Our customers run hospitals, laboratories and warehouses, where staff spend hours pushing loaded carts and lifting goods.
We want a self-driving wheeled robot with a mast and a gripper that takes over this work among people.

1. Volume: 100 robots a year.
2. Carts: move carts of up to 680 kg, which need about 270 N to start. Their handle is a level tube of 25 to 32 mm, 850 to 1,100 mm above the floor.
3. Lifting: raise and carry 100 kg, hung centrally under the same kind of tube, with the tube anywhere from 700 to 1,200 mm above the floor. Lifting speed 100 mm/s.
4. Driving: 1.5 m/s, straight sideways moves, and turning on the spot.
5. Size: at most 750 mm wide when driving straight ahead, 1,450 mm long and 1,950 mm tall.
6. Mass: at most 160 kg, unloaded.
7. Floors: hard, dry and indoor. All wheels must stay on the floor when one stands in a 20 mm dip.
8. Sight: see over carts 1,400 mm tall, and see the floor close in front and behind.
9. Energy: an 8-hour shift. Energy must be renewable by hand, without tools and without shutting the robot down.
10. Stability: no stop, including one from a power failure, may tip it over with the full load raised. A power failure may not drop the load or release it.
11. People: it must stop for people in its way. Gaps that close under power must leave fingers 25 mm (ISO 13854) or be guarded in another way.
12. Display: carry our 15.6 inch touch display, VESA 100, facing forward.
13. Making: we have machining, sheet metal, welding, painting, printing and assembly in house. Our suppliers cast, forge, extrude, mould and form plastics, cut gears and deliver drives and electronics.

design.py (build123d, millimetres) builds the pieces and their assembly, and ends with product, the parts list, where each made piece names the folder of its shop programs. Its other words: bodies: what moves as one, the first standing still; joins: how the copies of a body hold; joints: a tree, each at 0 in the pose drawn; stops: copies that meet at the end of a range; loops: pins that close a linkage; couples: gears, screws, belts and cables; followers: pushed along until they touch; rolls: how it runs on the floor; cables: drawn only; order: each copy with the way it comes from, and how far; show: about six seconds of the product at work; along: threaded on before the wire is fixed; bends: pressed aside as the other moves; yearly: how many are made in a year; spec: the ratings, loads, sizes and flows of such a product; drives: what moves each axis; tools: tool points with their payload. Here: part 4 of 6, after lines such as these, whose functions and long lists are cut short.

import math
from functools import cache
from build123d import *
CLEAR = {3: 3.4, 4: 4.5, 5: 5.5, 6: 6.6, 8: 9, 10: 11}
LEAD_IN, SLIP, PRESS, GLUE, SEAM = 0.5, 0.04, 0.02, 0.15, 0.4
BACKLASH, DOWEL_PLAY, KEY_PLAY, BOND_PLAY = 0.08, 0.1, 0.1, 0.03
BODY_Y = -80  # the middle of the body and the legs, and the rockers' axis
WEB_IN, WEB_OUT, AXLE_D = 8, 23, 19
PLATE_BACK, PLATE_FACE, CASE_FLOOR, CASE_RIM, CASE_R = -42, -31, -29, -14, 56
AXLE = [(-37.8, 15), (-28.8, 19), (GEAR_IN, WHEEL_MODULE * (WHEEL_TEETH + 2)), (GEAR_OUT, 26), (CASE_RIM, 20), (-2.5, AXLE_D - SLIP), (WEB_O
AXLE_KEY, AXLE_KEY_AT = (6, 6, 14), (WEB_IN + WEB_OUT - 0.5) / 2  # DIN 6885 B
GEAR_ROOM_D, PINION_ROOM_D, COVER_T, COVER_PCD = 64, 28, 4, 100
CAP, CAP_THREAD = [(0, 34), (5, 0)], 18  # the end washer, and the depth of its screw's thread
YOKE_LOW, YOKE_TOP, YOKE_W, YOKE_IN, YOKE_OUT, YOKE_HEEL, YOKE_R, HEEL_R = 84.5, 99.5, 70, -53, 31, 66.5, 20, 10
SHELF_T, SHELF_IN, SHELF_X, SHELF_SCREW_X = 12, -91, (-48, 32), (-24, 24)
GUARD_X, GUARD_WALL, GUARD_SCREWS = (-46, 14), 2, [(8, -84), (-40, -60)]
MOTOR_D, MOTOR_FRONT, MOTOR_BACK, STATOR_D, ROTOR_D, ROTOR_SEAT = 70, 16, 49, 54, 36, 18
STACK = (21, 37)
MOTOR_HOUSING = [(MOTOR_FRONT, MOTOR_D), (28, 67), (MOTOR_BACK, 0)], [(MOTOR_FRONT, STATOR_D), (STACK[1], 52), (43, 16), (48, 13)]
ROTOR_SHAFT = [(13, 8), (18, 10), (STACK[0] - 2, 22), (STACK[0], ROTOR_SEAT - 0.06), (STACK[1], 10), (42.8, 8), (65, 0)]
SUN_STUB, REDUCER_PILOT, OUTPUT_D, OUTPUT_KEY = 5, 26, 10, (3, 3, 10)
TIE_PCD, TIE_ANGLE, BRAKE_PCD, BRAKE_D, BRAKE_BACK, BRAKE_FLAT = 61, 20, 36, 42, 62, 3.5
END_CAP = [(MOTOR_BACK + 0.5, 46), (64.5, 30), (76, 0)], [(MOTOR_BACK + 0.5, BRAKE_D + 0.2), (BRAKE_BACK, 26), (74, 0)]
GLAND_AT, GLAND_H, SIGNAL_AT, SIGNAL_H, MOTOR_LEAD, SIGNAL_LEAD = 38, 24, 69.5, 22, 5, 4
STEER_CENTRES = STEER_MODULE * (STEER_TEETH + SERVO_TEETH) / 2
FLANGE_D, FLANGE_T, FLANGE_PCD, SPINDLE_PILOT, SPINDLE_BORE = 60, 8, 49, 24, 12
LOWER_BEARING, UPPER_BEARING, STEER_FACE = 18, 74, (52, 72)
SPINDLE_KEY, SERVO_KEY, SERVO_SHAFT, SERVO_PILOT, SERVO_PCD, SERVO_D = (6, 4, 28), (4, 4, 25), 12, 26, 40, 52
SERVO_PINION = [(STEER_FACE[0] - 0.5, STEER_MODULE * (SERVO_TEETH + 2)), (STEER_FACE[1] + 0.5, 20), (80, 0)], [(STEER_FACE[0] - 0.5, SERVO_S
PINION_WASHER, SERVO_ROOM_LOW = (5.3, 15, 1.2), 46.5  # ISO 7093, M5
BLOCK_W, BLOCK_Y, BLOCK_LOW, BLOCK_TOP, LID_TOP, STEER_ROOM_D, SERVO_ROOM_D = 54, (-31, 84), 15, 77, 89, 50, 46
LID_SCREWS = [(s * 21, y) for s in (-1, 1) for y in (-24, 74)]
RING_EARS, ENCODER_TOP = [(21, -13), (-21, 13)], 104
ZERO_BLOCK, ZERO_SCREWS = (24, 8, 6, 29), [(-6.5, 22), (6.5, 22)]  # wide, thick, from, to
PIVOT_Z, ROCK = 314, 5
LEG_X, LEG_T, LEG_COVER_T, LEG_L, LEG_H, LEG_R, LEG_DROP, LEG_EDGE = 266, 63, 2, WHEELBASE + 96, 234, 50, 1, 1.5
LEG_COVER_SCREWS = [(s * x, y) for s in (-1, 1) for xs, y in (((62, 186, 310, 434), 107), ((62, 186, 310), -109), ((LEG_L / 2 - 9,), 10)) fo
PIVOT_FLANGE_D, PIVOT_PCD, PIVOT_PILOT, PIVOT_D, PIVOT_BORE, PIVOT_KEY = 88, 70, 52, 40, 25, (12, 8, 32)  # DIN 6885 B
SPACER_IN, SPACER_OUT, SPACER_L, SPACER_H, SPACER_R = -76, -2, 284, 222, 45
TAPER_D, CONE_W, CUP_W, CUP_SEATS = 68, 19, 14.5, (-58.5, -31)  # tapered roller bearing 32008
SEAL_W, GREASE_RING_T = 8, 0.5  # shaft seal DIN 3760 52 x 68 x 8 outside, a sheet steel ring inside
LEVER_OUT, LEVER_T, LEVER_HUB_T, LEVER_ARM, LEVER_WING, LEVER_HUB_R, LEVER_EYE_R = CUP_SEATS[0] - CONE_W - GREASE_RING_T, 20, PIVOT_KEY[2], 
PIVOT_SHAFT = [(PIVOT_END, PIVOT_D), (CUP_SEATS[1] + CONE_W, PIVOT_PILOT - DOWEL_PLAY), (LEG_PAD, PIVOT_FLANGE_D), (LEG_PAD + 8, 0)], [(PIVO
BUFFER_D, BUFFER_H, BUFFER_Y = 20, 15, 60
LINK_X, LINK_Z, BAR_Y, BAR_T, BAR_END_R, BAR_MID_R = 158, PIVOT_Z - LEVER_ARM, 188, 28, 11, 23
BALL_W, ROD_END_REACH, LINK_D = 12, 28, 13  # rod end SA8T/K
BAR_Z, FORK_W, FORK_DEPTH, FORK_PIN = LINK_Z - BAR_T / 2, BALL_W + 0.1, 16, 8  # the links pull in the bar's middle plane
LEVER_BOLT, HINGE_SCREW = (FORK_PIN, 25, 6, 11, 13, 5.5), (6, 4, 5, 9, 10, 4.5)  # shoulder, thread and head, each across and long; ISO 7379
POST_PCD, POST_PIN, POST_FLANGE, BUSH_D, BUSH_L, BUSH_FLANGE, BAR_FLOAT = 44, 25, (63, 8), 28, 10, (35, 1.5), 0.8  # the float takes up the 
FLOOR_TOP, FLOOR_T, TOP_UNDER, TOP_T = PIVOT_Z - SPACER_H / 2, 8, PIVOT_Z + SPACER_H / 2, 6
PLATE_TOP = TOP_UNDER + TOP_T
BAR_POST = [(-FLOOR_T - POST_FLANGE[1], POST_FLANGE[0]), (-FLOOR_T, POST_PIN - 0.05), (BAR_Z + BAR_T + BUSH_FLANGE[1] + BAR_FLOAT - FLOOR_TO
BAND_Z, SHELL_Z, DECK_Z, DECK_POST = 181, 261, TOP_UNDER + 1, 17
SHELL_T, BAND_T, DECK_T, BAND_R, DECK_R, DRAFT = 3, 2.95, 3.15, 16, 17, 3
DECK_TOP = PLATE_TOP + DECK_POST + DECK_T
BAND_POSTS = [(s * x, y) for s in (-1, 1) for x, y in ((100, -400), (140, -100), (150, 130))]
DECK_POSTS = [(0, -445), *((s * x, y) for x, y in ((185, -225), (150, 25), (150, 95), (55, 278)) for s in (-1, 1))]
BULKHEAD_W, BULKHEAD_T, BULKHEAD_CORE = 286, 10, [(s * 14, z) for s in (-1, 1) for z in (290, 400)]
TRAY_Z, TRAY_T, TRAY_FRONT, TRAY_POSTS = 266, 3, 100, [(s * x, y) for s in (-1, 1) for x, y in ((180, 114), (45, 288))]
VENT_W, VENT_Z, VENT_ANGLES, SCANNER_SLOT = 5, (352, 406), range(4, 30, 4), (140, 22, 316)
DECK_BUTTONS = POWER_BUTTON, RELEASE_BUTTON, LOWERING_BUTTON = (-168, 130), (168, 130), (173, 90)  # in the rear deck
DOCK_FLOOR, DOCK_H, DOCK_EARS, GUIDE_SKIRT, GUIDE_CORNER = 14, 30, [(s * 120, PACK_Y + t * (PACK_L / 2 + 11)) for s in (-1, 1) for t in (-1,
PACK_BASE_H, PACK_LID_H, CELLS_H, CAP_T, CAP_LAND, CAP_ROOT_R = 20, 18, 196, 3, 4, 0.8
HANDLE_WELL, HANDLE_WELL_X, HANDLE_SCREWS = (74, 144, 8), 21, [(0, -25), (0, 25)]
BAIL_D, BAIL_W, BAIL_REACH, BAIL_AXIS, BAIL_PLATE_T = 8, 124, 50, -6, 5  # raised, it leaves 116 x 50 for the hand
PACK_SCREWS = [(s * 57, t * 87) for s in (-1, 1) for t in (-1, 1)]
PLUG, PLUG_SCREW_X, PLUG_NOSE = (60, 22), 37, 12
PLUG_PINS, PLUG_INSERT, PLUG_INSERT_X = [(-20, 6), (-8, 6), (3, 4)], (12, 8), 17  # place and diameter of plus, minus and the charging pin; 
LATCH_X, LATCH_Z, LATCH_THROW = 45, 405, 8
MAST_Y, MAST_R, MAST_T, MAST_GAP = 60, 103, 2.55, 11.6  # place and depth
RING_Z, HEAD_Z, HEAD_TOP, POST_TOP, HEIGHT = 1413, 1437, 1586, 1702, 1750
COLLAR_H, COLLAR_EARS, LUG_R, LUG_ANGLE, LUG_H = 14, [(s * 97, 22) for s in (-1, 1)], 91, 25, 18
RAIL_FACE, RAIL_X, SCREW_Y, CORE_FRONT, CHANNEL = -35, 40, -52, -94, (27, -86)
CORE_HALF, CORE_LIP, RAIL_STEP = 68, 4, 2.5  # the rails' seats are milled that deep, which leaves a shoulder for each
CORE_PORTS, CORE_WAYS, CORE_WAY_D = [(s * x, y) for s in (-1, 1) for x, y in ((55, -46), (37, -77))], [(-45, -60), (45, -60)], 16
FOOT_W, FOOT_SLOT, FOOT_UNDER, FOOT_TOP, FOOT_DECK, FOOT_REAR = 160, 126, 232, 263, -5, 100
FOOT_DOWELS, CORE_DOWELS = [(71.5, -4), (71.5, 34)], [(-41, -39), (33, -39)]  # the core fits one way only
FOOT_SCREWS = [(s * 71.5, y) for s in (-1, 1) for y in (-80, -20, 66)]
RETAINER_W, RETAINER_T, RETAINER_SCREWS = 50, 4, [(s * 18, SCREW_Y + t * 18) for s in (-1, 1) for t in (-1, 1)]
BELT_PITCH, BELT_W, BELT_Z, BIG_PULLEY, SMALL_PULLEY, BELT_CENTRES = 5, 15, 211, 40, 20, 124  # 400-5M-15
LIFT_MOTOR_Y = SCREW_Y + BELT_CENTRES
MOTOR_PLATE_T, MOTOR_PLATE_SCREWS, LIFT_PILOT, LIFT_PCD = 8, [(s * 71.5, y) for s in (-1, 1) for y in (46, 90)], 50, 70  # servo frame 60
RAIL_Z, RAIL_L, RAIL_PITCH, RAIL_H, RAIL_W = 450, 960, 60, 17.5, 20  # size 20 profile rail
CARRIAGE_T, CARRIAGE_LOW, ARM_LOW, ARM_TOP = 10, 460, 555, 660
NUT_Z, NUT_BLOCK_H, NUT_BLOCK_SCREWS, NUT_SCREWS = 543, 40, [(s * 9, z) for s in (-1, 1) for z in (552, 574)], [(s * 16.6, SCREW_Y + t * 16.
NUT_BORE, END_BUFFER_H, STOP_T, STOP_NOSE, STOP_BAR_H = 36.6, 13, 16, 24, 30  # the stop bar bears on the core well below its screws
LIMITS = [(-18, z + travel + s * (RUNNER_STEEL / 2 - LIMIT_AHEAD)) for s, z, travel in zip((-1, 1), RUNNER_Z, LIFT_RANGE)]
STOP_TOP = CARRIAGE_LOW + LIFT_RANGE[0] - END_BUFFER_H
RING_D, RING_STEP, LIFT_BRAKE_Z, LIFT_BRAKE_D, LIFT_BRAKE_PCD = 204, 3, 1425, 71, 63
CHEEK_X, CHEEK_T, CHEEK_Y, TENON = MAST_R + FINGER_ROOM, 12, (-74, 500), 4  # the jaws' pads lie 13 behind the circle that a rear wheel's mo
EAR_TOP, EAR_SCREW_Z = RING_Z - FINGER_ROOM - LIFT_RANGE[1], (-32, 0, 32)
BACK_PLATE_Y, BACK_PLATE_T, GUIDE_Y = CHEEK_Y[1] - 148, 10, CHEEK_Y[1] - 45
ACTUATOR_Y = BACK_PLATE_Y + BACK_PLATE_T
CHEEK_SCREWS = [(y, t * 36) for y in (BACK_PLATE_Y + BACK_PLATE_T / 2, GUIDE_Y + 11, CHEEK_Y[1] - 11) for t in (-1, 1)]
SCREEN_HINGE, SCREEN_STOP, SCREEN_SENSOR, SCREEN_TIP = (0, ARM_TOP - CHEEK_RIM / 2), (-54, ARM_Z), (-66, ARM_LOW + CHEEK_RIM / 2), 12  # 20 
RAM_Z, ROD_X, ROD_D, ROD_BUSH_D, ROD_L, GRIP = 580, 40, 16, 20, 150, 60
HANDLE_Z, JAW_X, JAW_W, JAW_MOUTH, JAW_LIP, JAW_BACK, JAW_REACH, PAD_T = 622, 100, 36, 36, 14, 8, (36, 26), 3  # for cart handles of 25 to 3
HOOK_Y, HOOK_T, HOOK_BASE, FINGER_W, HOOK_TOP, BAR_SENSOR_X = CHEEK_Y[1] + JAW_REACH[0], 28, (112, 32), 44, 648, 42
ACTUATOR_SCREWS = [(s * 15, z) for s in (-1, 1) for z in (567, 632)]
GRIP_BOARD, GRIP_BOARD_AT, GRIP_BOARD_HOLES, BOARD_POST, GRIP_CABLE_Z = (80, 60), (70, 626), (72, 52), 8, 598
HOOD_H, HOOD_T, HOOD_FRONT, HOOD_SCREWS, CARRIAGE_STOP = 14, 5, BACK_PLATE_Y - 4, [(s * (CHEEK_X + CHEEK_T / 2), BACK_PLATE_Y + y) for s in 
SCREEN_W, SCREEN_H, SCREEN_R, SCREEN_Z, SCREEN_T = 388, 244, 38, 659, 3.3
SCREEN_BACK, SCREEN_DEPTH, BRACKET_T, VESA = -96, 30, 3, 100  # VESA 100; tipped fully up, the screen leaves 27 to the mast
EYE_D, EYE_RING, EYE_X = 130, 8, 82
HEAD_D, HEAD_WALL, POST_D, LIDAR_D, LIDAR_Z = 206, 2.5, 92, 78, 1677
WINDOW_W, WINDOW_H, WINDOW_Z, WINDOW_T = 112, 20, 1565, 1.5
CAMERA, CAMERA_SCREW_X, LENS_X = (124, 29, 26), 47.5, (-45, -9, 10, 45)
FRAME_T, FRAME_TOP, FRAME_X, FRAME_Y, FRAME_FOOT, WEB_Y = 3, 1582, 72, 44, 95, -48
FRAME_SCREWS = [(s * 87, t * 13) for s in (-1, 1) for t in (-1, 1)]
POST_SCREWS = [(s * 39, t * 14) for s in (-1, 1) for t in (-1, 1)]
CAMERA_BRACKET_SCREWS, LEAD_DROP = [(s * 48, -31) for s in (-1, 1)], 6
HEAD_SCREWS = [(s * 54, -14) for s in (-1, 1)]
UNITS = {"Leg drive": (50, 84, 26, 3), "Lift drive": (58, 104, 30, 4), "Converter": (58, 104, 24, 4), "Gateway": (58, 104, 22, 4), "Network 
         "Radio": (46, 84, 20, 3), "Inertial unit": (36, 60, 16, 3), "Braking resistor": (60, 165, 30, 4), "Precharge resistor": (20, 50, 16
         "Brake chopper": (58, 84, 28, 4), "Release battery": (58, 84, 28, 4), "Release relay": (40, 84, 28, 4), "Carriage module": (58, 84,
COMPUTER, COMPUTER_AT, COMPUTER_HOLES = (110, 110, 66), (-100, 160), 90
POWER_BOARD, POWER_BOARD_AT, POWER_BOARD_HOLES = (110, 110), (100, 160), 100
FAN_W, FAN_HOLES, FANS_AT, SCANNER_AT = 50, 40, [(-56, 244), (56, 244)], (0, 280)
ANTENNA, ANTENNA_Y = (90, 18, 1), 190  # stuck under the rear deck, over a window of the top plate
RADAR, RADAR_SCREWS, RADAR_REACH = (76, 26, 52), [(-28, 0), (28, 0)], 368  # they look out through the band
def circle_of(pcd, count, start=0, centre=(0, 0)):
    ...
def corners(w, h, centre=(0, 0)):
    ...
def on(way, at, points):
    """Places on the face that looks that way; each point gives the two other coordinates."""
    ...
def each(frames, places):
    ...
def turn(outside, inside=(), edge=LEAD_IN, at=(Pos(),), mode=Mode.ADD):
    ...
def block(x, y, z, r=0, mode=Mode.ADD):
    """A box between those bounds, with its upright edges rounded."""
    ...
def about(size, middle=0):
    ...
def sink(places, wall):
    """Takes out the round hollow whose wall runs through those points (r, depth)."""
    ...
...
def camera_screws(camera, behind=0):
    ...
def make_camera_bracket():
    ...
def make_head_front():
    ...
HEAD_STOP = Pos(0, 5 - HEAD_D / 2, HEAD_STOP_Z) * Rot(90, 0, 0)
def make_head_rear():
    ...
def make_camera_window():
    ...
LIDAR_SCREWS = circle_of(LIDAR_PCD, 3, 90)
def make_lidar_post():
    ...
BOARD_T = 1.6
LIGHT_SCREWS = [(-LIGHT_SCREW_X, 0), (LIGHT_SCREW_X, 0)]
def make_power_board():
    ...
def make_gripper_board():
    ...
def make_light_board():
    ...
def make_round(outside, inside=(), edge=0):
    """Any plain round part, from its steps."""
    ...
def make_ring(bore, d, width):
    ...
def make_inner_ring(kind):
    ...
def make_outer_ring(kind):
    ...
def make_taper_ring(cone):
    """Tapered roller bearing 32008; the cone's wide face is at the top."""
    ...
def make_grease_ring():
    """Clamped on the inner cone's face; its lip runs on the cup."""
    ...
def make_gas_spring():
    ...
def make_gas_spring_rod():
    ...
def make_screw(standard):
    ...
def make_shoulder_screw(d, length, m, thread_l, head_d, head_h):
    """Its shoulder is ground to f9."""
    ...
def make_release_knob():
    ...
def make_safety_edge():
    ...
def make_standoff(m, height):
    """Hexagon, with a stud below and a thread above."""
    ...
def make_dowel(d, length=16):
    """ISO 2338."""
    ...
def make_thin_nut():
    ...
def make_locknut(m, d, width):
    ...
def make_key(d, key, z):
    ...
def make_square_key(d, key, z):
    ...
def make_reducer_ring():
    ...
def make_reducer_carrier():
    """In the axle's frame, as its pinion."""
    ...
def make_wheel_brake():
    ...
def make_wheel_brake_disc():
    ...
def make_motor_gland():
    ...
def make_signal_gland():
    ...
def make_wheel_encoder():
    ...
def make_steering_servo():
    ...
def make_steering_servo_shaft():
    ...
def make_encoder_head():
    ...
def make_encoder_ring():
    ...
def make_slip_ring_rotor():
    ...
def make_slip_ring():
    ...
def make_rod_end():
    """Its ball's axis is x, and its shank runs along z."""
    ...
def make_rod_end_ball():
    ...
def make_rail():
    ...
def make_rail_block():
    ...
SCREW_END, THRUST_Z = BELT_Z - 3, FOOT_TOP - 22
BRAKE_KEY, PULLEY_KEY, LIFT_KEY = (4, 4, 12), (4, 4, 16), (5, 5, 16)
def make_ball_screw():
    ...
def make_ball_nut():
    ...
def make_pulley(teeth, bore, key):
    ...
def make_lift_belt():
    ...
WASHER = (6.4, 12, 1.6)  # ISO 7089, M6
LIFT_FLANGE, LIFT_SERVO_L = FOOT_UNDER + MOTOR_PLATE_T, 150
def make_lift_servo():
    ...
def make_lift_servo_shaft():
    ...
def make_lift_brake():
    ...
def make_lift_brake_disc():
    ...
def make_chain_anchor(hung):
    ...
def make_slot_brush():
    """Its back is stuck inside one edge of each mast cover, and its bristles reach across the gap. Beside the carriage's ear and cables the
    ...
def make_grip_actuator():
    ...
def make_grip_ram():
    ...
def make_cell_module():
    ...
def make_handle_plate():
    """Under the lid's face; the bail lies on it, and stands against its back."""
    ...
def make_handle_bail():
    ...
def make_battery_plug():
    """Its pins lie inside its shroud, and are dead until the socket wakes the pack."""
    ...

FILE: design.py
@cache
def make_battery_socket():
    """Its contacts lie deep in its nose, for the other pack keeps them live."""
    with BuildPart() as socket:
        block(about(2 * PLUG_SCREW_X + 10), about(PLUG[1]), (0, 4), 3)
        block(about(PLUG[0]), about(PLUG[1]), (0, DOCK_FLOOR - 0.5), 3)
        block(about(PLUG[0] - 4.2), about(PLUG[1] - 4.2), (0, DOCK_FLOOR + PLUG_NOSE), 3)
        chamfer(socket.edges().group_by(Axis.Z)[-1], 2)
        for x, d in PLUG_PINS:
            seat(on("+Z", DOCK_FLOOR + PLUG_NOSE, [(x, 0)]), (d, PLUG_NOSE))
        block(about(PLUG_INSERT[0] + 0.2, PLUG_INSERT_X), about(PLUG_INSERT[1] + 0.2), (DOCK_FLOOR + 4, DOCK_FLOOR + PLUG_NOSE), 1, Mode.SUBTRACT)
        drill(on("+Z", 4, [(-PLUG_SCREW_X, 0), (PLUG_SCREW_X, 0)]), CLEAR[4], 4)
    return socket.part


@cache
def make_battery_latch():
    top = TOP_UNDER - LATCH_Z
    with BuildPart() as latch:
        block(about(28), (-46, -6), (-14, top), 2)
        block(about(46), (-40, -14), (top - 8, top), 2)
        sink(on("+Y", -6, [(0, 0)]), [(4.05, 0), (4.05, 12), (7, 12), (7, 24 + LATCH_THROW)])
        drill(on("+Z", top, LATCH_SCREWS), 4, 8)
    return latch.part


@cache
def make_latch_bolt():
    """A pack going down pushes it back by its bevel, and so does a shim when there is no power."""
    with BuildPart() as bolt:
        turn([(-30, 13.9), (-18, 8), (4, 0)], edge=0)
        with BuildSketch(Plane.YZ):
            Polygon((-4, -2), (2, 4), (-4, 4), align=None)
        extrude(amount=4, both=True, mode=Mode.SUBTRACT)
    return bolt.part

@cache
def make_unit(kind):
    """A cased unit on a flange, with a row of sockets on top."""
    w, l, h, m = UNITS[kind]
    with BuildPart() as unit:
        block(about(w), about(l), (0, 3), 3)
        block(about(w), about(l - 24), (0, h - 4), 3)
        for y in (-l / 5, 0, l / 5):
            block(about(w - 12), about(l / 8, y), (0, h), 1)
        drill(on("+Z", 3, unit_holes(kind)), CLEAR[m], 3)
    return unit.part


@cache
def make_antenna():
    with BuildPart() as antenna:
        block(about(ANTENNA[0]), about(ANTENNA[1]), (-ANTENNA[2], 0), 2)
    return antenna.part


@cache
def make_computer():
    w, l, h = COMPUTER
    with BuildPart() as computer:
        block(about(w), about(l), (0, h), 8)
        with Locations((0, 0, h)), GridLocations(8, 0, 11, 1):
            Box(4, l, 36, mode=Mode.SUBTRACT)
        drill(on("-Z", 0, corners(COMPUTER_HOLES, COMPUTER_HOLES)), 4, 10)
    return computer.part


@cache
def make_fan():
    with BuildPart() as fan:
        block(about(FAN_W), about(FAN_W), (0, 15), 4)
        turn([(2, FAN_W - 4), (15, 0)], [(2, 22)], edge=0, mode=Mode.SUBTRACT)
        with PolarLocations(17, 5):
            Cylinder(6, 30, mode=Mode.SUBTRACT)
        drill(on("+Z", 15, corners(FAN_HOLES, FAN_HOLES)), CLEAR[3], 15)
    return fan.part


@cache
def make_rear_scanner():
    with BuildPart() as scanner:
        block(about(50), about(50), (0, 35), 3)
        turn([(35, 44), (70, 0)], edge=3)
        drill(on("-Z", 0, corners(40, 40)), 3, 8)
    return scanner.part


@cache
def make_radar():
    """It looks along +y."""
    with BuildPart() as radar:
        block(about(RADAR[0]), about(RADAR[1]), (0, RADAR[2]), 5)
        chamfer(radar.edges().group_by(Axis.Z)[-1], 2)
        drill(on("-Z", 0, RADAR_SCREWS), 4, 9)
    return radar.part


@cache
def make_lidar():
    with BuildPart() as lidar:
        turn([(LIDAR_Z, LIDAR_D), (POST_TOP + 1, LIDAR_D - 2), (HEIGHT - 5, LIDAR_D), (HEIGHT, 0)], edge=0.8)
        drill(on("-Z", LIDAR_Z, LIDAR_SCREWS), 4, 9)
    return lidar.part


@cache
def make_depth_camera():
    """Its face lies on z = 0."""
    with BuildPart() as camera:
        with BuildSketch():
            SlotOverall(*CAMERA[:2])
        extrude(amount=-CAMERA[2])
        sink(on("+Z", 0, [(x, 0) for x in LENS_X]), [(6, 0), (3, 2)])
        drill(camera_screws(Pos()), 4, 8)
    return camera.part


@cache
def make_stop_button():
    """A one-piece switch for a 22 mm hole, IEC 60947-5-1."""
    with BuildPart() as button:
        turn([(-42, 20), (-12, 22), (0, 29), (9, 20), (15, 40), (29, 0)], edge=0)
        fillet(button.edges().group_by(Axis.Z)[-1], 8)
    return button.part


@cache
def make_touch_display():
    with BuildPart() as display:
        block(about(SCREEN_W - 34), about(SCREEN_H - 32), (3, 14), 12)
        block(about(220), about(140), (14, SCREEN_DEPTH - SCREEN_T), 8)
        drill(on("+Z", SCREEN_DEPTH - SCREEN_T, VESA_SCREWS), 4, 9)
    return display.part


@cache
def make_screen_glass():
    with BuildPart() as glass:
        extrude(screen_plan(SCREEN_T + 0.7), 3)
    return glass.part


# ---- Screws: the standard, and where each head bears. Machine screws take a drop of medium thread lock, a cyanoacrylate one where they sit in or pass through ABS or PC-ABS; where the name says so, they come coated

BAR = Pos(0, BAR_Y, BAR_Z)
LINK_BALLS = [Pos(s * LINK_X, BODY_Y, LINK_Z) * Rot(0, -90 * s, 0) for s in (-1, 1)] + [Pos(s * LINK_X, BAR_Y, LINK_Z) for s in (-1, 1)]
CELLS = each(PACKS, [Pos(0, 0, PACK_BASE_H)])
LIDS = each(CELLS, [Pos(0, 0, CELLS_H + PACK_LID_H)])
CAMERAS = [MAST * LEVEL_CAMERA, *each(HALVES, [TILTED_CAMERA])]
FLOOR_UNDER, TRAY_TOP = FLOOR_TOP - FLOOR_T, TRAY_Z + TRAY_T
SCREWS = {
    "Tie screw": ("ISO4762 M3x55", each(MOTORS, on("+Z", MOTOR_BACK, circle_of(TIE_PCD, 4, TIE_ANGLE)))),
    "End cap screw": ("ISO4762 M3x20", each(MOTORS, on("+Z", END_CAP[0][1][0], circle_of(BRAKE_PCD, 3, 30)))),
    "Gear cover screw": ("ISO4762 M4x12", each(AXLES, on("+Z", CASE_RIM + COVER_T, COVER_SCREWS))),
    "Hub screw, thread lock": ("ISO10642 M8x20", each(AXLES, on("+Z", WEB_OUT + CAP[-1][0], [(0, 0)]))),
    "Shelf screw": ("ISO4762 M5x16", each(AXLES, on("+Z", PLATE_FACE - 5.5, SHELF_SCREWS))),
    "Cable cover screw": ("TAPPING 4.2x22", each(AXLES, on("-Y", YOKE_HEEL - SHELF_T, GUARD_SCREWS))),
    "Spindle screw, thread lock": ("ISO4762 M5x20", each(SPINDLES, on("+Z", FLANGE_T, circle_of(FLANGE_PCD, 6, 30)))),
    "Steering servo screw": ("ISO4762 M5x16", each(BLOCKS, on("-Z", BLOCK_TOP + 6, SERVO_SCREWS))),
    "Pinion screw, thread lock": ("ISO7380 M5x10", each(SERVOS, on("-Z", SERVO_PINION[0][0][0] - PINION_WASHER[2], [(0, 0)]))),
    "Steering lid screw": ("ISO4762 M5x20", each(BLOCKS, on("+Z", LID_TOP, LID_SCREWS))),
    "Slip ring screw": ("ISO4762 M3x25", each(BLOCKS, on("+Z", ENCODER_TOP + 3, RING_EARS))),
    "Zero block screw": ("ISO4762 M3x12", each(BLOCKS, on("-Y", BLOCK_Y[0] - ZERO_BLOCK[1], ZERO_SCREWS))),
    "Steering block screw, thread lock": ("ISO10642 M5x16", each(LEGS, on("-Z", 0, LEG_BLOCK_SCREWS))),
    "Pivot screw": ("ISO4762 M8x20", each(LEGS, on("+Z", PIVOT_SHAFT[0][-1][0], circle_of(PIVOT_PCD, 6)))),
    "Leg drive screw": ("ISO4762 M3x10", unit_screws("Leg drive", 3)),
    "Leg cover screw": ("ISO10642 M3x10", each(LEGS, on("+Z", LEG_T + LEG_COVER_T, LEG_COVER_SCREWS))),
    "Tappet screw, thread lock": ("ISO4017 M6x12", each(LEGS, TAPPETS)),
    "Gas spring screw, thread lock": ("ISO4762 M6x14", on("-Z", FLOOR_UNDER, GAS_SPRINGS)),
    "Post screw": ("ISO10642 M6x16", on("-Z", FLOOR_UNDER - POST_FLANGE[1], POST_FLANGE_SCREWS)),
    "Post end screw, thread lock": ("ISO10642 M8x20", on("+Z", FLOOR_TOP + BAR_POST[-1][0] + CAP[-1][0], [(0, BAR_Y)])),
    "Floor screw": ("ISO4762 M8x20", on("-Z", FLOOR_UNDER, SPACER_SCREWS)),
    "Top plate screw": ("ISO4762 M8x20", on("+Z", PLATE_TOP, SPACER_SCREWS)),
    "Foot screw": ("ISO4762 M8x25", each([MAST], on("-Z", FLOOR_UNDER, FOOT_SCREWS))),
    "Bulkhead floor screw": ("ISO4762 M6x20", on("-Z", FLOOR_UNDER, BULKHEAD_SCREWS)),
    "Bulkhead top screw": ("ISO4762 M6x20", on("+Z", PLATE_TOP, BULKHEAD_SCREWS)),
    "Bulkhead core screw": ("ISO4762 M6x20", on("-Y", BULKHEAD_Y - BULKHEAD_T, BULKHEAD_CORE)),
    "Bulkhead unit screw, thread lock": ("ISO4762 M4x12", [at for kind in BULKHEAD_UNITS for at in unit_screws(kind, 3)]),
    "Floor unit screw, thread lock": ("ISO4762 M4x10", unit_screws("Braking resistor", 3) + unit_screws("Contactor", 3)),
    "Inertial unit screw": ("ISO4762 M3x10", unit_screws("Inertial unit", 3)),
    "Radar screw, thread lock": ("ISO4762 M4x16", each(RADARS, on("-Z", -FLOOR_T, RADAR_SCREWS))),
    "Precharge resistor screw": ("ISO4762 M3x10", unit_screws("Precharge resistor", 3)),
    "Top unit screw, thread lock": ("ISO4762 M4x8", unit_screws("Network switch", 3) + unit_screws("Safety controller", 3)),
    "Radio screw": ("ISO4762 M3x8", unit_screws("Radio", 3)),
    "Tray screw, thread lock": ("ISO4762 M4x10", on("+Z", TRAY_TOP, TRAY_POSTS)),
    "Computer screw, thread lock": ("ISO4762 M4x10", on("-Z", TRAY_Z, COMPUTER_SCREWS)),
    "Scanner screw": ("ISO4762 M3x10", on("-Z", TRAY_Z, SCANNER_SCREWS)),
    "Fan screw": ("ISO4762 M3x20", on("+Z", TRAY_TOP + 15, FAN_SCREWS)),
    "Power board screw": ("ISO4762 M3x6", on("+Z", TRAY_TOP + BOARD_POST + BOARD_T, POWER_SCREWS)),
    "Dock screw, thread lock": ("ISO4762 M4x12", on("+Z", FLOOR_TOP + 6, DOCK_EARS)),
    "Guide screw, thread lock": ("ISO4762 M4x12", on("+Z", PLATE_TOP + 6, DOCK_EARS)),
    "Socket screw": ("ISO4762 M4x12", on("+Z", FLOOR_TOP + 4, SOCKET_SCREWS)),
    "Latch screw": ("ISO4762 M4x12", each(LATCHES, on("+Z", PLATE_TOP - LATCH_Z, LATCH_SCREWS))),
    "Battery screw": ("ISO4762 M4x12", each(CELLS, on("-Z", -CAP_LAND, PACK_SCREWS) + on("+Z", CELLS_H + CAP_LAND, PACK_SCREWS))),
    "Handle screw, nylon patch": ("ISO4762 M4x16", each(CELLS, on("+Z", CELLS_H + CAP_T + BAIL_PLATE_T, HANDLE_SCREWS))),
    "Rib screw": ("ISO4762 M4x12", on("+Z", PLATE_TOP, plan_of(RIB_TOPS))),
    "Light board screw": ("TAPPING 2.9x9.5", each([LIGHT], on("-Z", -BOARD_T, LIGHT_SCREWS))),
    "Band screw": ("ISO7380 M4x10", on("-Z", BAND_Z, BAND_POSTS)),
    "Deck screw": ("ISO7380 M4x10", on("+Z", DECK_TOP, DECK_POSTS)),
    "Core foot screw": ("ISO4762 M8x50", each([MAST], on("-Z", FOOT_UNDER, CORE_PORTS))),
    "Core head screw": ("ISO4762 M8x35", each([MAST], on("+Z", RING_TOP - 10, CORE_PORTS))),
    "Retainer screw": ("ISO4762 M4x12", each([MAST], on("+Z", FOOT_TOP + RETAINER_T, RETAINER_SCREWS))),
    "Rail screw": ("ISO4762 M5x20", each([MAST], on("+Y", RAIL_FACE + RAIL_H - 8.5, RAIL_SCREWS))),
    "Stop bar screw": ("ISO4762 M5x20", each([MAST], on("+Y", RAIL_FACE + 10, STOP_SCREWS))),
    "Lift servo screw": ("ISO4762 M5x16", each([MAST], on("+Z", LIFT_FLANGE + 7, LIFT_MOTOR_SCREWS))),
    "Motor plate screw": ("ISO4017 M6x20", each([MAST], on("+Z", LIFT_FLANGE + WASHER[2], MOTOR_PLATE_SCREWS))),
    "Lift brake screw": ("ISO4762 M4x30", each([MAST], on("+Z", LIFT_BRAKE_Z + 19, LIFT_BRAKE_SCREWS))),
    "Ball nut screw": ("ISO4762 M6x20", each([MAST], on("-Z", NUT_Z - 10, NUT_SCREWS))),
    "Nut block screw": ("ISO4762 M6x20", each([MAST], on("+Y", CARRIAGE_T / 2, NUT_BLOCK_SCREWS))),
    "Rail block screw": ("ISO4762 M5x16", each([MAST], on("+Y", CARRIAGE_T / 2, RUNNER_SCREWS))),
    "Fixed anchor screw": ("ISO4762 M4x12", each([FIXED_ANCHOR], on("+Z", 7, ANCHOR_SCREWS))),
    "Moving anchor screw": ("ISO4762 M4x16", each([MAST], on("+Y", CARRIAGE_T / 2 + 8, MOVING_ANCHOR_SCREWS))),
    "Collar screw, thread lock": ("ISO4762 M4x12", each(HALVES, on("+Z", PLATE_TOP + 6, COLLAR_EARS))),
    "Lug screw": ("ISO4762 M4x20", each([MAST], on("+Z", RING_TOP - 15, LUG_SCREWS))),
    "Ear screw": ("ISO4762 M6x20", each(CHEEKS, on("+Z", CHEEK_T, [(MAST_Y, z) for z in EAR_SCREW_Z]))),
    "Cheek screw": ("ISO4762 M6x25", each(CHEEKS, on("+Z", CHEEK_T, CHEEK_SCREWS))),
    "Actuator screw": ("ISO4762 M5x20", on("-Y", BACK_PLATE_Y, ACTUATOR_SCREWS)),
    "Gripper board screw": ("ISO4762 M3x6", on("+Y", ACTUATOR_Y + BOARD_POST + BOARD_T, GRIP_BOARD_SCREWS)),
    "Jaw screw": ("ISO4762 M6x25", on("-Y", CHEEK_Y[1] - GUIDE_WEB, JAW_SCREWS)),
    "Rod screw": ("ISO4762 M8x20", on("+Y", HOOK_Y + HOOK_T - 9, RODS)),
    "Carriage module screw": ("ISO4762 M4x12", unit_screws("Carriage module", 3)),
    "Grip resistor screw": ("ISO4762 M3x10", unit_screws("Grip resistor", 3)),
    "Hood screw, thread lock": ("ISO4762 M4x12", on("+Z", ARM_TOP + 4, HOOD_SCREWS)),
    "Pan screw, thread lock": ("ISO7380 M4x10", on("-Z", ARM_LOW - 2, HOOD_SCREWS)),
    "Display screw": ("ISO4762 M4x12", each([SCREEN], on("+Z", SCREEN_DEPTH + BRACKET_T, VESA_SCREWS))),
    "Sensor frame screw, thread lock": ("ISO4762 M5x12", each([MAST], on("+Z", RING_TOP + FRAME_T, FRAME_SCREWS))),
    "Lidar post screw, thread lock": ("ISO4762 M4x10", each([MAST], on("-Z", FRAME_TOP - FRAME_T, POST_SCREWS))),
    "Lidar screw": ("ISO4762 M4x12", each([MAST], on("-Z", LIDAR_Z - 6, LIDAR_SCREWS))),
    "Camera bracket screw, thread lock": ("ISO4762 M3x6", each(HALVES, on("-Z", FRAME_TOP - 2 * FRAME_T, CAMERA_BRACKET_SCREWS))),
    "Camera screw, thread lock": ("ISO4762 M4x10", [at for camera in CAMERAS for at in camera_screws(camera, FRAME_T)]),
    "Head screw": ("ISO7380 M3x8", each(HALVES, on("+Z", HEAD_TOP, HEAD_SCREWS))),
}


def screws(name):
    return [at * make_screw(SCREWS[name][0]) for at in SCREWS[name][1]]


def lifted(frames, *heights):
    return each(frames, [Pos(0, 0, z) for z in heights])


PIVOT_BEARINGS = each(LEGS, [Pos(0, 0, CUP_SEATS[0]) * Rot(180, 0, 0), Pos(0, 0, CUP_SEATS[1])])
ROD_ENDS = each(LINKS, [Pos(), Pos(0, 0, LINK_L) * Rot(0, 180, 90)])
ON_SCREW = MAST * Pos(0, SCREW_Y)
ON_MOTOR = MAST * Pos(0, LIFT_MOTOR_Y)
END_STOPS = [MAST * Pos(0, 0, STOP_TOP), MAST * Pos(0, 0, RING_Z) * Rot(180, 0, 0)]
INSERTS = RIB_TOPS + each(LUGS, [Pos(LUG_R, 0, RING_Z)])
GRIP_PADS = on("+Y", CHEEK_Y[1] + JAW_BACK, [(s * JAW_X, HANDLE_Z) for s in (-1, 1)]) + on("-Y", HOOK_Y, [(0, HANDLE_Z)])
BOARD_POSTS = on("+Z", TRAY_TOP, POWER_SCREWS) + on("+Y", ACTUATOR_Y, GRIP_BOARD_SCREWS)
BUTTONS = [Pos(*CARRIAGE_STOP, ARM_TOP + HOOD_H), HALVES[1] * HEAD_STOP, *on("+Z", DECK_TOP, DECK_BUTTONS)]
BAR_BUSHES = [BAR, BAR * Pos(0, 0, BAR_T) * Rot(180, 0, 0)]
GROMMETS = each(HALVES, on("-Y", WEB_Y, [(0, WINDOW_Z - 32)])) + [HALVES[1] * LEVEL_CAMERA * Pos(0, -LEAD_DROP, -CAMERA[2])]
HINGE_SCREWS = [at for way, s in (("-X", -1), ("+X", 1)) for at in on(way, s * (CHEEK_X + CHEEK_T + HINGE_SCREW[1]), [SCREEN_HINGE, SCREEN_STOP])]
SCREEN_SENSORS = on("+X", -CHEEK_X, [SCREEN_SENSOR]) + on("-X", CHEEK_X, [SCREEN_SENSOR])
FLAT_BUTTON = ((-30, 20), (-12, 22), (0, 25), (2, 0))
SENSOR = ((-30, 8), (0, 13), (4, 8), (JAW_BACK + PAD_T / 2, 0))

if __name__ == "__main__":
    assembly = Compound(children=[
        Pos(0, 0, FLOOR_UNDER) * make_floor_plate(),  # Floor plate-1
        Pos(0, 0, TOP_UNDER) * make_top_plate(),  # Top plate-1
        Pos(0, BULKHEAD_Y, PIVOT_Z) * make_bulkhead(),  # Bulkhead-1
        *[at * make_spacer() for at in LEGS],  # Spacer
        *[Pos(*at, FLOOR_TOP - 7) * make_dowel(6) for at in FLOOR_DOWELS],  # Floor dowel
        *[MAST * Pos(*at, z - 8) * make_dowel(4) for z in (FOOT_TOP, RING_Z) for at in CORE_DOWELS],  # Core dowel
        *[at * make_round(((-FRAME_T - 1.5, 14), (-FRAME_T, 12), (0, 15), (1.5, 0)), ((-FRAME_T - 1.5, 9),)) for at in GROMMETS],  # Grommet
        FIXED_ANCHOR * make_round(((-TOP_T - 2, 25), (-TOP_T, BUSH_HOLE + 0.6), (-0.3, 0)), ((-TOP_T - 2, 18),)),  # Cable bush-1
        *[at * make_taper_ring(False) for at in PIVOT_BEARINGS],  # Pivot bearing cup
        *[at * make_taper_ring(True) for at in PIVOT_BEARINGS],  # Pivot bearing cone
        *[at * make_ring(PIVOT_PILOT - DOWEL_PLAY, TAPER_D + 0.1, SEAL_W) for at in lifted(LEGS, SPACER_OUT - LEAD_IN - SEAL_W)],  # Pivot seal
        *[at * make_grease_ring() for at in lifted(LEGS, LEVER_OUT)],  # Grease ring
        *[at * make_pivot_shaft() for at in LEGS],  # Pivot shaft
        *[at * make_square_key(PIVOT_D, PIVOT_KEY, PIVOT_KEY_AT) for at in LEGS],  # Pivot key
        *[at * make_rocker_lever() for at in LEGS],  # Rocker lever
        *[at * Rot(180, 0, 0) * make_locknut(PIVOT_D, 58, 9) for at in lifted(LEGS, LEVER_OUT - LEVER_HUB_T)],  # Pivot locknut
        *[at * make_round(((-8, 6), (0, BUFFER_D), (BUFFER_H, 0))) for at in on("+Z", FLOOR_TOP, BUFFERS)],  # Rocker buffer
        *[Pos(*at, FLOOR_TOP) * make_gas_spring() for at in GAS_SPRINGS],  # Gas spring
        *[Pos(*at, FLOOR_TOP) * make_gas_spring_rod() for at in GAS_SPRINGS],  # Gas spring rod
        Pos(0, BAR_Y, FLOOR_TOP) * make_bar_post(),  # Bar post-1
        BAR * make_cross_bar(),  # Cross bar-1
        *[at * make_round(((-BUSH_FLANGE[1], BUSH_FLANGE[0]), (0, BUSH_D + 0.03), (BUSH_L, 0)), ((-BUSH_FLANGE[1], POST_PIN),)) for at in BAR_BUSHES],  # Bar bush
        *[BAR * Pos(s * LINK_X, 0) * make_dowel(FORK_PIN, BAR_T) for s in (-1, 1)],  # Fork pin
        *[at * make_end_washer() for at in [*lifted(AXLES, WEB_OUT), Pos(0, BAR_Y, FLOOR_TOP + BAR_POST[-1][0])]],  # End washer
        *[at * make_link_rod() for at in LINKS],  # Link rod
        *[at * make_rod_end() for at in ROD_ENDS],  # Rod end
        *[at * make_thin_nut() for at in lifted(LINKS, ROD_END_REACH - 4, LINK_L - ROD_END_REACH)],  # Link nut
        *[at * make_rod_end_ball() for at in LINK_BALLS],  # Rod end ball
        *[at * make_shoulder_screw(*LEVER_BOLT) for at in each(LEGS, LEVER_EYE)],  # Lever bolt, thread lock
        *[at * make_leg() for at in LEGS],  # Leg
        *[at * make_leg_cover() for at in lifted(LEGS, LEG_T)],  # Leg cover
        *[at * make_unit("Leg drive") for at in UNITS_AT["Leg drive"]],  # Leg drive
        *[at * make_steering_block() for at in BLOCKS],  # Steering block
        *[at * make_steering_lid() for at in BLOCKS],  # Steering lid
        *[at * make_zero_block() for at in BLOCKS],  # Zero block
        *[at * Pos(0, STEER_CENTRES) * make_steering_servo() for at in BLOCKS],  # Steering servo
        *[at * make_steering_servo_shaft() for at in SERVOS],  # Steering servo shaft
        *[at * make_steering_pinion() for at in SERVOS],  # Steering pinion
        *[at * make_ring(*PINION_WASHER) for at in lifted(SERVOS, SERVO_PINION[0][0][0] - PINION_WASHER[2])],  # Pinion washer
        *[at * make_spindle() for at in SPINDLES],  # Spindle
        *[at * make_key(20, SPINDLE_KEY, STEER_FACE[0] + 4) for at in SPINDLES],  # Spindle key
        *[at * make_steering_gear() for at in SPINDLES],  # Steering gear
        *[at * make_outer_ring("6005") for at in lifted(SPINDLES, LOWER_BEARING)],  # Lower steering bearing
        *[at * make_inner_ring("6005") for at in lifted(SPINDLES, LOWER_BEARING)],  # Lower steering bearing ring

        *[at * make_outer_ring("6004") for at in lifted(SPINDLES, UPPER_BEARING)],  # Upper steering bearing
        *[at * make_inner_ring("6004") for at in lifted(SPINDLES, UPPER_BEARING)],  # Upper steering bearing ring
        *[at * make_locknut(20, 32, 6) for at in lifted(SPINDLES, UPPER_BEARING + 12)],  # Spindle locknut
        *[at * make_ring(30, 39, 7.5) for at in lifted(SPINDLES, BLOCK_LOW - 6)],  # Steering V-ring
        *[at * make_encoder_head() for at in BLOCKS],  # Steering encoder
        *[at * make_encoder_ring() for at in SPINDLES],  # Steering encoder ring
        *[at * make_slip_ring() for at in BLOCKS],  # Slip ring
        *[at * make_slip_ring_rotor() for at in SPINDLES],  # Slip ring rotor
        *[at * make_wheel_bracket() for at in AXLES],  # Wheel bracket
        *[at * make_gear_cover() for at in AXLES],  # Gear cover
        *[at * make_cable_shelf() for at in AXLES],  # Cable shelf
        *[at * make_cable_cover() for at in AXLES],  # Cable cover
        *[at * make_tyre() for at in AXLES],  # Tyre
        *[at * make_wheel_hub() for at in AXLES],  # Wheel hub
        *[at * make_axle_gear() for at in AXLES],  # Axle gear
        *[at * make_axle_sleeve() for at in AXLES],  # Axle sleeve
        *[at * make_square_key(AXLE_D, AXLE_KEY, AXLE_KEY_AT) for at in AXLES],  # Axle key
        *[at * make_outer_ring("6002") for at in lifted(AXLES, AXLE[0][0])],  # Inner axle bearing
        *[at * make_inner_ring("6002") for at in lifted(AXLES, AXLE[0][0])],  # Inner axle bearing ring
        *[at * make_outer_ring("6004") for at in lifted(AXLES, CASE_RIM)],  # Outer axle bearing
        *[at * make_inner_ring("6004") for at in lifted(AXLES, CASE_RIM)],  # Outer axle bearing ring
        *[at * make_ring(25, 35.1, 5) for at in lifted(AXLES, -1.5)],  # Axle seal
        *[at * make_wheel_pinion() for at in PINIONS],  # Wheel pinion
        *[at * make_reducer_carrier() for at in PINIONS],  # Wheel reducer carrier
        *[at * make_reducer_ring() for at in MOTORS],  # Wheel reducer ring
        *[at * make_round(((5.3, 9), (11.7, SUN_STUB + 0.015), (23, 0))) for at in MOTORS],  # Wheel reducer sun
        *[at * make_motor_housing() for at in MOTORS],  # Motor housing
        *[at * make_round(((18.5, 50), (STACK[0], STATOR_D - 0.05), (STACK[1], 50), (40.5, 0)), ((18.5, ROTOR_D + 1),)) for at in MOTORS],  # Wheel stator
        *[at * make_ring(ROTOR_SEAT, ROTOR_D, STACK[1] - STACK[0]) for at in lifted(MOTORS, STACK[0])],  # Wheel rotor
        *[at * make_rotor_shaft() for at in MOTORS],  # Rotor shaft
        *[at * make_outer_ring("688") for at in lifted(MOTORS, ROTOR_SHAFT[0][0], ROTOR_SHAFT[-2][0])],  # Rotor bearing
        *[at * make_inner_ring("688") for at in lifted(MOTORS, ROTOR_SHAFT[0][0], ROTOR_SHAFT[-2][0])],  # Rotor bearing ring
        *[at * make_wheel_brake() for at in MOTORS],  # Wheel brake
        *[at * make_wheel_brake_disc() for at in MOTORS],  # Wheel brake disc
        *[at * make_round(((0, 4), (2, 0))) for at in lifted(MOTORS, ROTOR_SHAFT[-1][0] - 2)],  # Encoder magnet
        *[at * make_wheel_encoder() for at in MOTORS],  # Wheel encoder
        *[at * make_end_cap() for at in MOTORS],  # End cap
        *[at * make_signal_gland() for at in each(MOTORS, on("+Y", END_CAP[0][1][1] / 2, [(0, SIGNAL_AT)]))],  # Signal gland
        *[at * make_motor_gland() for at in each(MOTORS, on("+Y", MOTOR_HOUSING[0][1][1] / 2, [(0, GLAND_AT)]))],  # Motor gland
        *[at * make_unit("Lift drive") for at in UNITS_AT["Lift drive"]],  # Lift drive
        UNITS_AT["Converter"][0] * make_unit("Converter"),  # Converter 24 V-1
        UNITS_AT["Converter"][1] * make_unit("Converter"),  # Converter 12 V-1
        *[at * make_unit("Gateway") for at in UNITS_AT["Gateway"]],  # Gateway
        *[at * make_unit("Network switch") for at in UNITS_AT["Network switch"]],  # Network switch
        *[at * make_unit("Safety controller") for at in UNITS_AT["Safety controller"]],  # Safety controller
        *[at * make_unit("Radio") for at in UNITS_AT["Radio"]],  # Radio
        *[at * make_unit("Inertial unit") for at in UNITS_AT["Inertial unit"]],  # Inertial unit
        *[at * make_unit("Braking resistor") for at in UNITS_AT["Braking resistor"]],  # Braking resistor
        *[at * make_unit("Brake chopper") for at in UNITS_AT["Brake chopper"]],  # Brake chopper
        *[at * make_unit("Release battery") for at in UNITS_AT["Release battery"]],  # Release battery
        *[at * make_unit("Release relay") for at in UNITS_AT["Release relay"]],  # Release relay
        *[at * make_radar() for at in RADARS],  # Safety radar
        *[at * make_unit("Precharge resistor") for at in UNITS_AT["Precharge resistor"]],  # Precharge resistor
        *[at * make_unit("Contactor") for at in UNITS_AT["Contactor"]],  # Contactor
        *[at * make_standoff(4, TRAY_Z - FLOOR_TOP) for at in on("+Z", FLOOR_TOP, TRAY_POSTS)],  # Tray standoff
        Pos(0, 0, TRAY_Z) * make_electronics_tray(),  # Electronics tray-1
        Pos(*COMPUTER_AT, TRAY_TOP) * make_computer(),  # Computer-1
        *[at * make_standoff(3, BOARD_POST) for at in BOARD_POSTS],  # Board standoff
        Pos(*POWER_BOARD_AT, TRAY_TOP + BOARD_POST) * make_power_board(),  # Power board-1
        *[Pos(*at, TRAY_TOP) * make_fan() for at in FANS_AT],  # Fan
        Pos(*SCANNER_AT, TRAY_TOP) * make_rear_scanner(),  # Rear scanner-1
        Pos(0, 0, FLOOR_TOP) * make_battery_dock(),  # Battery dock-1
        Pos(0, 0, PLATE_TOP) * make_battery_guide(),  # Battery guide-1
        *[at * make_battery_socket() for at in lifted(PACKS, -DOCK_FLOOR)],  # Battery socket
        *[at * make_battery_latch() for at in LATCHES],  # Battery latch
        *[at * Rot(-90, 0, 0) * make_latch_bolt() for at in LATCHES],  # Latch bolt
        *[at * Rot(0, 180, 0) * make_battery_base() for at in PACKS],  # Battery base
        *[at * make_battery_plug() for at in PACKS],  # Battery plug
        *[at * make_cell_module() for at in CELLS],  # Battery module
        *[at * make_battery_case() for at in PACKS],  # Battery case
        *[at * make_battery_lid() for at in LIDS],  # Battery lid
        *[at * make_handle_plate() for at in LIDS],  # Handle plate
        *[at * make_handle_bail() for at in LIDS],  # Handle bail
        Pos(0, BODY_Y, SHELL_Z) * Rot(0, 0, 180) * make_front_shell(),  # Front shell-1
        Pos(0, BODY_Y, SHELL_Z) * make_rear_shell(),  # Rear shell-1
        *[at * make_shell_rib() for at in RIBS],  # Shell rib
        *[at * make_round(((-8, 5), (0, 0)), ((-8, 4),)) for at in INSERTS],  # Insert
        Pos(0, BODY_Y + oval_arcs()[3], SCANNER_SLOT[2]) * make_scanner_window(),  # Scanner window-1
        LIGHT * make_light_diffuser(),  # Status light diffuser-1
        LIGHT * Pos(0, 0, -BOARD_T) * make_light_board(),  # Light board-1
        *[at * make_standoff(4, FLOOR_UNDER - BAND_Z - BAND_T) for at in on("-Z", FLOOR_UNDER, BAND_POSTS)],  # Band standoff
        Pos(0, BODY_Y, SHELL_Z - SEAM) * Rot(0, 180, 0) * make_lower_band(),  # Lower band-1
        *[at * make_standoff(4, DECK_POST) for at in on("+Z", PLATE_TOP, DECK_POSTS)],  # Deck standoff
        Pos(0, 0, DECK_Z) * make_front_deck(),  # Front deck-1
        Pos(0, 0, DECK_Z) * make_rear_deck(),  # Rear deck-1
        Pos(0, ANTENNA_Y, DECK_TOP - DECK_T) * make_antenna(),  # Antenna-1
        MAST * make_mast_foot(),  # Mast foot-1
        MAST * make_mast_core(),  # Mast core-1
        *[at * make_outer_ring("7202") for at in lifted([ON_SCREW], THRUST_Z, THRUST_Z + 11)],  # Thrust bearing
        *[at * make_inner_ring("7202") for at in lifted([ON_SCREW], THRUST_Z, THRUST_Z + 11)],  # Thrust bearing ring
        MAST * Pos(0, 0, FOOT_TOP) * make_bearing_retainer(),  # Bearing retainer-1
        ON_SCREW * make_ball_screw(),  # Ball screw-1
        ON_SCREW * Pos(0, 0, THRUST_Z) * Rot(180, 0, 0) * make_locknut(15, 26, 10),  # Screw locknut-1
        ON_SCREW * make_pulley(BIG_PULLEY, 12, PULLEY_KEY),  # Screw pulley-1
        ON_MOTOR * make_pulley(SMALL_PULLEY, 14, LIFT_KEY),  # Motor pulley-1
        MAST * make_lift_belt(),  # Lift belt-1
        MAST * Pos(0, 0, FOOT_UNDER) * make_motor_plate(),  # Motor plate-1
        *[MAST * Pos(*at, LIFT_FLANGE) * make_ring(*WASHER) for at in MOTOR_PLATE_SCREWS],  # Motor plate washer
        ON_MOTOR * Pos(0, 0, LIFT_FLANGE) * make_lift_servo(),  # Lift servo-1
        ON_MOTOR * Pos(0, 0, LIFT_FLANGE) * make_lift_servo_shaft(),  # Lift servo shaft-1
        ON_SCREW * Pos(0, 0, LIFT_BRAKE_Z - 9.5) * make_outer_ring("6002"),  # Screw top bearing-1
        ON_SCREW * Pos(0, 0, LIFT_BRAKE_Z - 9.5) * make_inner_ring("6002"),  # Screw top bearing ring-1
        ON_SCREW * Pos(0, 0, LIFT_BRAKE_Z) * make_lift_brake(),  # Lift brake-1
        ON_SCREW * Pos(0, 0, LIFT_BRAKE_Z) * make_lift_brake_disc(),  # Lift brake disc-1
        *[MAST * Pos(s * RAIL_X, RAIL_FACE) * make_rail() for s in (-1, 1)],  # Rail
        *[MAST * Pos(x, RAIL_FACE, z) * make_rail_block() for x, z in RUNNERS],  # Rail block
        MAST * make_stop_bar(),  # Stop bar-1
        *[at * make_round(((-8, 5), (0, 15), (END_BUFFER_H, 0))) for at in END_STOPS],  # Lift buffer
        *[MAST * at * make_round(((-CORE_LIP - 1, 8), (0, 13), (4, 8), (11, 0))) for at in on("+X", CORE_HALF, LIMITS)],  # Limit switch
        ON_SCREW * make_ball_nut(),  # Ball nut-1
        MAST * make_nut_block(),  # Nut block-1
        MAST * make_carriage_plate(),  # Carriage plate-1
        FIXED_ANCHOR * make_chain_anchor(False),  # Fixed chain anchor-1
        MOVING_ANCHOR * make_chain_anchor(True),  # Moving chain anchor-1
        MAST * make_head_ring(),  # Head ring-1
        *[at * make_mast_cover() for at in lifted(HALVES, PLATE_TOP)],  # Mast cover
        *[at * make_slot_brush() for at in HALVES],  # Slot brush
        *[at * make_cover_collar() for at in lifted(HALVES, PLATE_TOP)],  # Cover collar
        *[at * make_cover_lug() for at in lifted(LUGS, RING_Z)],  # Cover lug
        *[at * make_cheek() for at in CHEEKS],  # Cheek
        *[Pos(s * (CHEEK_X + CHEEK_T / 2), 0, ARM_LOW) * make_safety_edge() for s in (-1, 1)],  # Safety edge
        *[at * make_round(((-CHEEK_T, 8), (0, 13), (4, 8), (18, 0))) for at in SCREEN_SENSORS],  # Screen sensor
        *[at * make_shoulder_screw(*HINGE_SCREW) for at in HINGE_SCREWS],  # Hinge screw, thread lock
        Pos() * make_back_plate(),  # Back plate-1
        *[at * make_unit("Carriage module") for at in UNITS_AT["Carriage module"]],  # Carriage module
        *[at * make_unit("Grip resistor") for at in UNITS_AT["Grip resistor"]],  # Grip resistor
        Pos() * make_guide_block(),  # Guide block-1
        Pos() * make_grip_actuator(),  # Grip actuator-1
        *[at * make_grip_ram() for at in on("+Y", ACTUATOR_Y, [(0, RAM_Z)])],  # Grip ram
        GRIP_BOARD_FRAME * Pos(0, 0, BOARD_POST) * make_gripper_board(),  # Gripper board-1
        *[at * make_ring(ROD_D + 0.05, ROD_BUSH_D + 0.03, CHEEK_Y[1] - GUIDE_Y) for at in on("+Y", GUIDE_Y, RODS)],  # Rod bush
        *[at * make_round(((0, ROD_D - 0.01), (ROD_L, 0)), ((0, 8), (16, 0))) for at in on("-Y", HOOK_Y + 10, RODS)],  # Guide rod
        *[at * make_round(SENSOR) for at in on("+Y", CHEEK_Y[1], BAR_SENSORS)],  # Handle sensor
        *[Pos(s * JAW_X, CHEEK_Y[1], HANDLE_Z) * make_jaw() for s in (-1, 1)],  # Jaw
        Pos() * make_hook_finger(),  # Hook finger-1
        *[at * make_release_knob() for at in on("+Y", HOOK_Y + HOOK_T, [(0, RAM_Z)])],  # Release knob
        *[at * Rot(0, 0, 90) * make_grip_pad() for at in GRIP_PADS],  # Grip pad
        Pos(0, 0, ARM_TOP) * make_gripper_hood(),  # Gripper hood-1
        Pos(0, 0, ARM_LOW) * make_gripper_pan(),  # Gripper pan-1
        *[at * make_stop_button() for at in BUTTONS[:2]],  # Emergency stop button
        BUTTONS[2] * make_round(FLAT_BUTTON),  # Power button-1
        BUTTONS[3] * make_round(FLAT_BUTTON),  # Release button-1
        BUTTONS[4] * make_round(FLAT_BUTTON),  # Lowering button-1
        *[at * Pos(0, 0, -panel) * Rot(180, 0, 0) * make_locknut(22, 32, 6) for at, panel in zip(BUTTONS, (HOOD_T, 3, DECK_T, DECK_T, DECK_T))],  # Button nut
        Pos() * make_screen_bracket(),  # Screen bracket-1
        SCREEN * make_screen_housing(),  # Screen housing-1
        SCREEN * make_touch_display(),  # Touch display-1
        SCREEN * make_screen_glass(),  # Screen glass-1
        *[SCREEN * Pos(s * EYE_X, 0, -0.4) * make_ring(EYE_D - 2 * EYE_RING, EYE_D, 0.4) for s in (-1, 1)],  # Eye light
        *[at * make_sensor_frame() for at in HALVES],  # Sensor frame
        *[at * make_camera_bracket() for at in HALVES],  # Camera bracket
        *[at * make_depth_camera() for at in CAMERAS],  # Depth camera
        *[at * make_camera_window() for at in CAMERAS],  # Camera window
        HALVES[0] * make_head_front(),  # Head front-1
        HALVES[1] * make_head_rear(),  # Head rear-1
        MAST * make_lidar_post(),  # Lidar post-1
        MAST * make_lidar(),  # Lidar-1
        *screws("Tie screw"),  # Tie screw
        *screws("End cap screw"),  # End cap screw
        *screws("Gear cover screw"),  # Gear cover screw
        *screws("Hub screw, thread lock"),  # Hub screw, thread lock
        *screws("Shelf screw"),  # Shelf screw
        *screws("Cable cover screw"),  # Cable cover screw
        *screws("Spindle screw, thread lock"),  # Spindle screw, thread lock
        *screws("Steering servo screw"),  # Steering servo screw
        *screws("Pinion screw, thread lock"),  # Pinion screw, thread lock
        *screws("Steering lid screw"),  # Steering lid screw
        *screws("Slip ring screw"),  # Slip ring screw
        *screws("Zero block screw"),  # Zero block screw
        *screws("Steering block screw, thread lock"),  # Steering block screw, thread lock
        *screws("Pivot screw"),  # Pivot screw
        *screws("Leg drive screw"),  # Leg drive screw
        *screws("Leg cover screw"),  # Leg cover screw
        *screws("Tappet screw, thread lock"),  # Tappet screw, thread lock
        *screws("Gas spring screw, thread lock"),  # Gas spring screw, thread lock
        *screws("Post screw"),  # Post screw
        *screws("Post end screw, thread lock"),  # Post end screw, thread lock
        *screws("Floor screw"),  # Floor screw
        *screws("Top plate screw"),  # Top plate screw
        *screws("Foot screw"),  # Foot screw
        *screws("Bulkhead floor screw"),  # Bulkhead floor screw
        *screws("Bulkhead top screw"),  # Bulkhead top screw
        *screws("Bulkhead core screw"),  # Bulkhead core screw
        *screws("Bulkhead unit screw, thread lock"),  # Bulkhead unit screw, thread lock
        *screws("Floor unit screw, thread lock"),  # Floor unit screw, thread lock
        *screws("Inertial unit screw"),  # Inertial unit screw
        *screws("Radar screw, thread lock"),  # Radar screw, thread lock
        *screws("Precharge resistor screw"),  # Precharge resistor screw
        *screws("Top unit screw, thread lock"),  # Top unit screw, thread lock
        *screws("Radio screw"),  # Radio screw
        *screws("Tray screw, thread lock"),  # Tray screw, thread lock
        *screws("Computer screw, thread lock"),  # Computer screw, thread lock
        *screws("Scanner screw"),  # Scanner screw
        *screws("Fan screw"),  # Fan screw
        *screws("Power board screw"),  # Power board screw
        *screws("Dock screw, thread lock"),  # Dock screw, thread lock
        *screws("Guide screw, thread lock"),  # Guide screw, thread lock
        *screws("Socket screw"),  # Socket screw
        *screws("Latch screw"),  # Latch screw
        *screws("Battery screw"),  # Battery screw
        *screws("Handle screw, nylon patch"),  # Handle screw, nylon patch
        *screws("Rib screw"),  # Rib screw
        *screws("Light board screw"),  # Light board screw
        *screws("Band screw"),  # Band screw
        *screws("Deck screw"),  # Deck screw
        *screws("Core foot screw"),  # Core foot screw
        *screws("Core head screw"),  # Core head screw
        *screws("Retainer screw"),  # Retainer screw
        *screws("Rail screw"),  # Rail screw
        *screws("Stop bar screw"),  # Stop bar screw
        *screws("Lift servo screw"),  # Lift servo screw
        *screws("Motor plate screw"),  # Motor plate screw
        *screws("Lift brake screw"),  # Lift brake screw
        *screws("Ball nut screw"),  # Ball nut screw
        *screws("Nut block screw"),  # Nut block screw
        *screws("Rail block screw"),  # Rail block screw
        *screws("Fixed anchor screw"),  # Fixed anchor screw
        *screws("Moving anchor screw"),  # Moving anchor screw
        *screws("Collar screw, thread lock"),  # Collar screw, thread lock
        *screws("Lug screw"),  # Lug screw
        *screws("Ear screw"),  # Ear screw
        *screws("Cheek screw"),  # Cheek screw
        *screws("Actuator screw"),  # Actuator screw
        *screws("Gripper board screw"),  # Gripper board screw
        *screws("Jaw screw"),  # Jaw screw
        *screws("Rod screw"),  # Rod screw
        *screws("Carriage module screw"),  # Carriage module screw
        *screws("Grip resistor screw"),  # Grip resistor screw
        *screws("Hood screw, thread lock"),  # Hood screw, thread lock
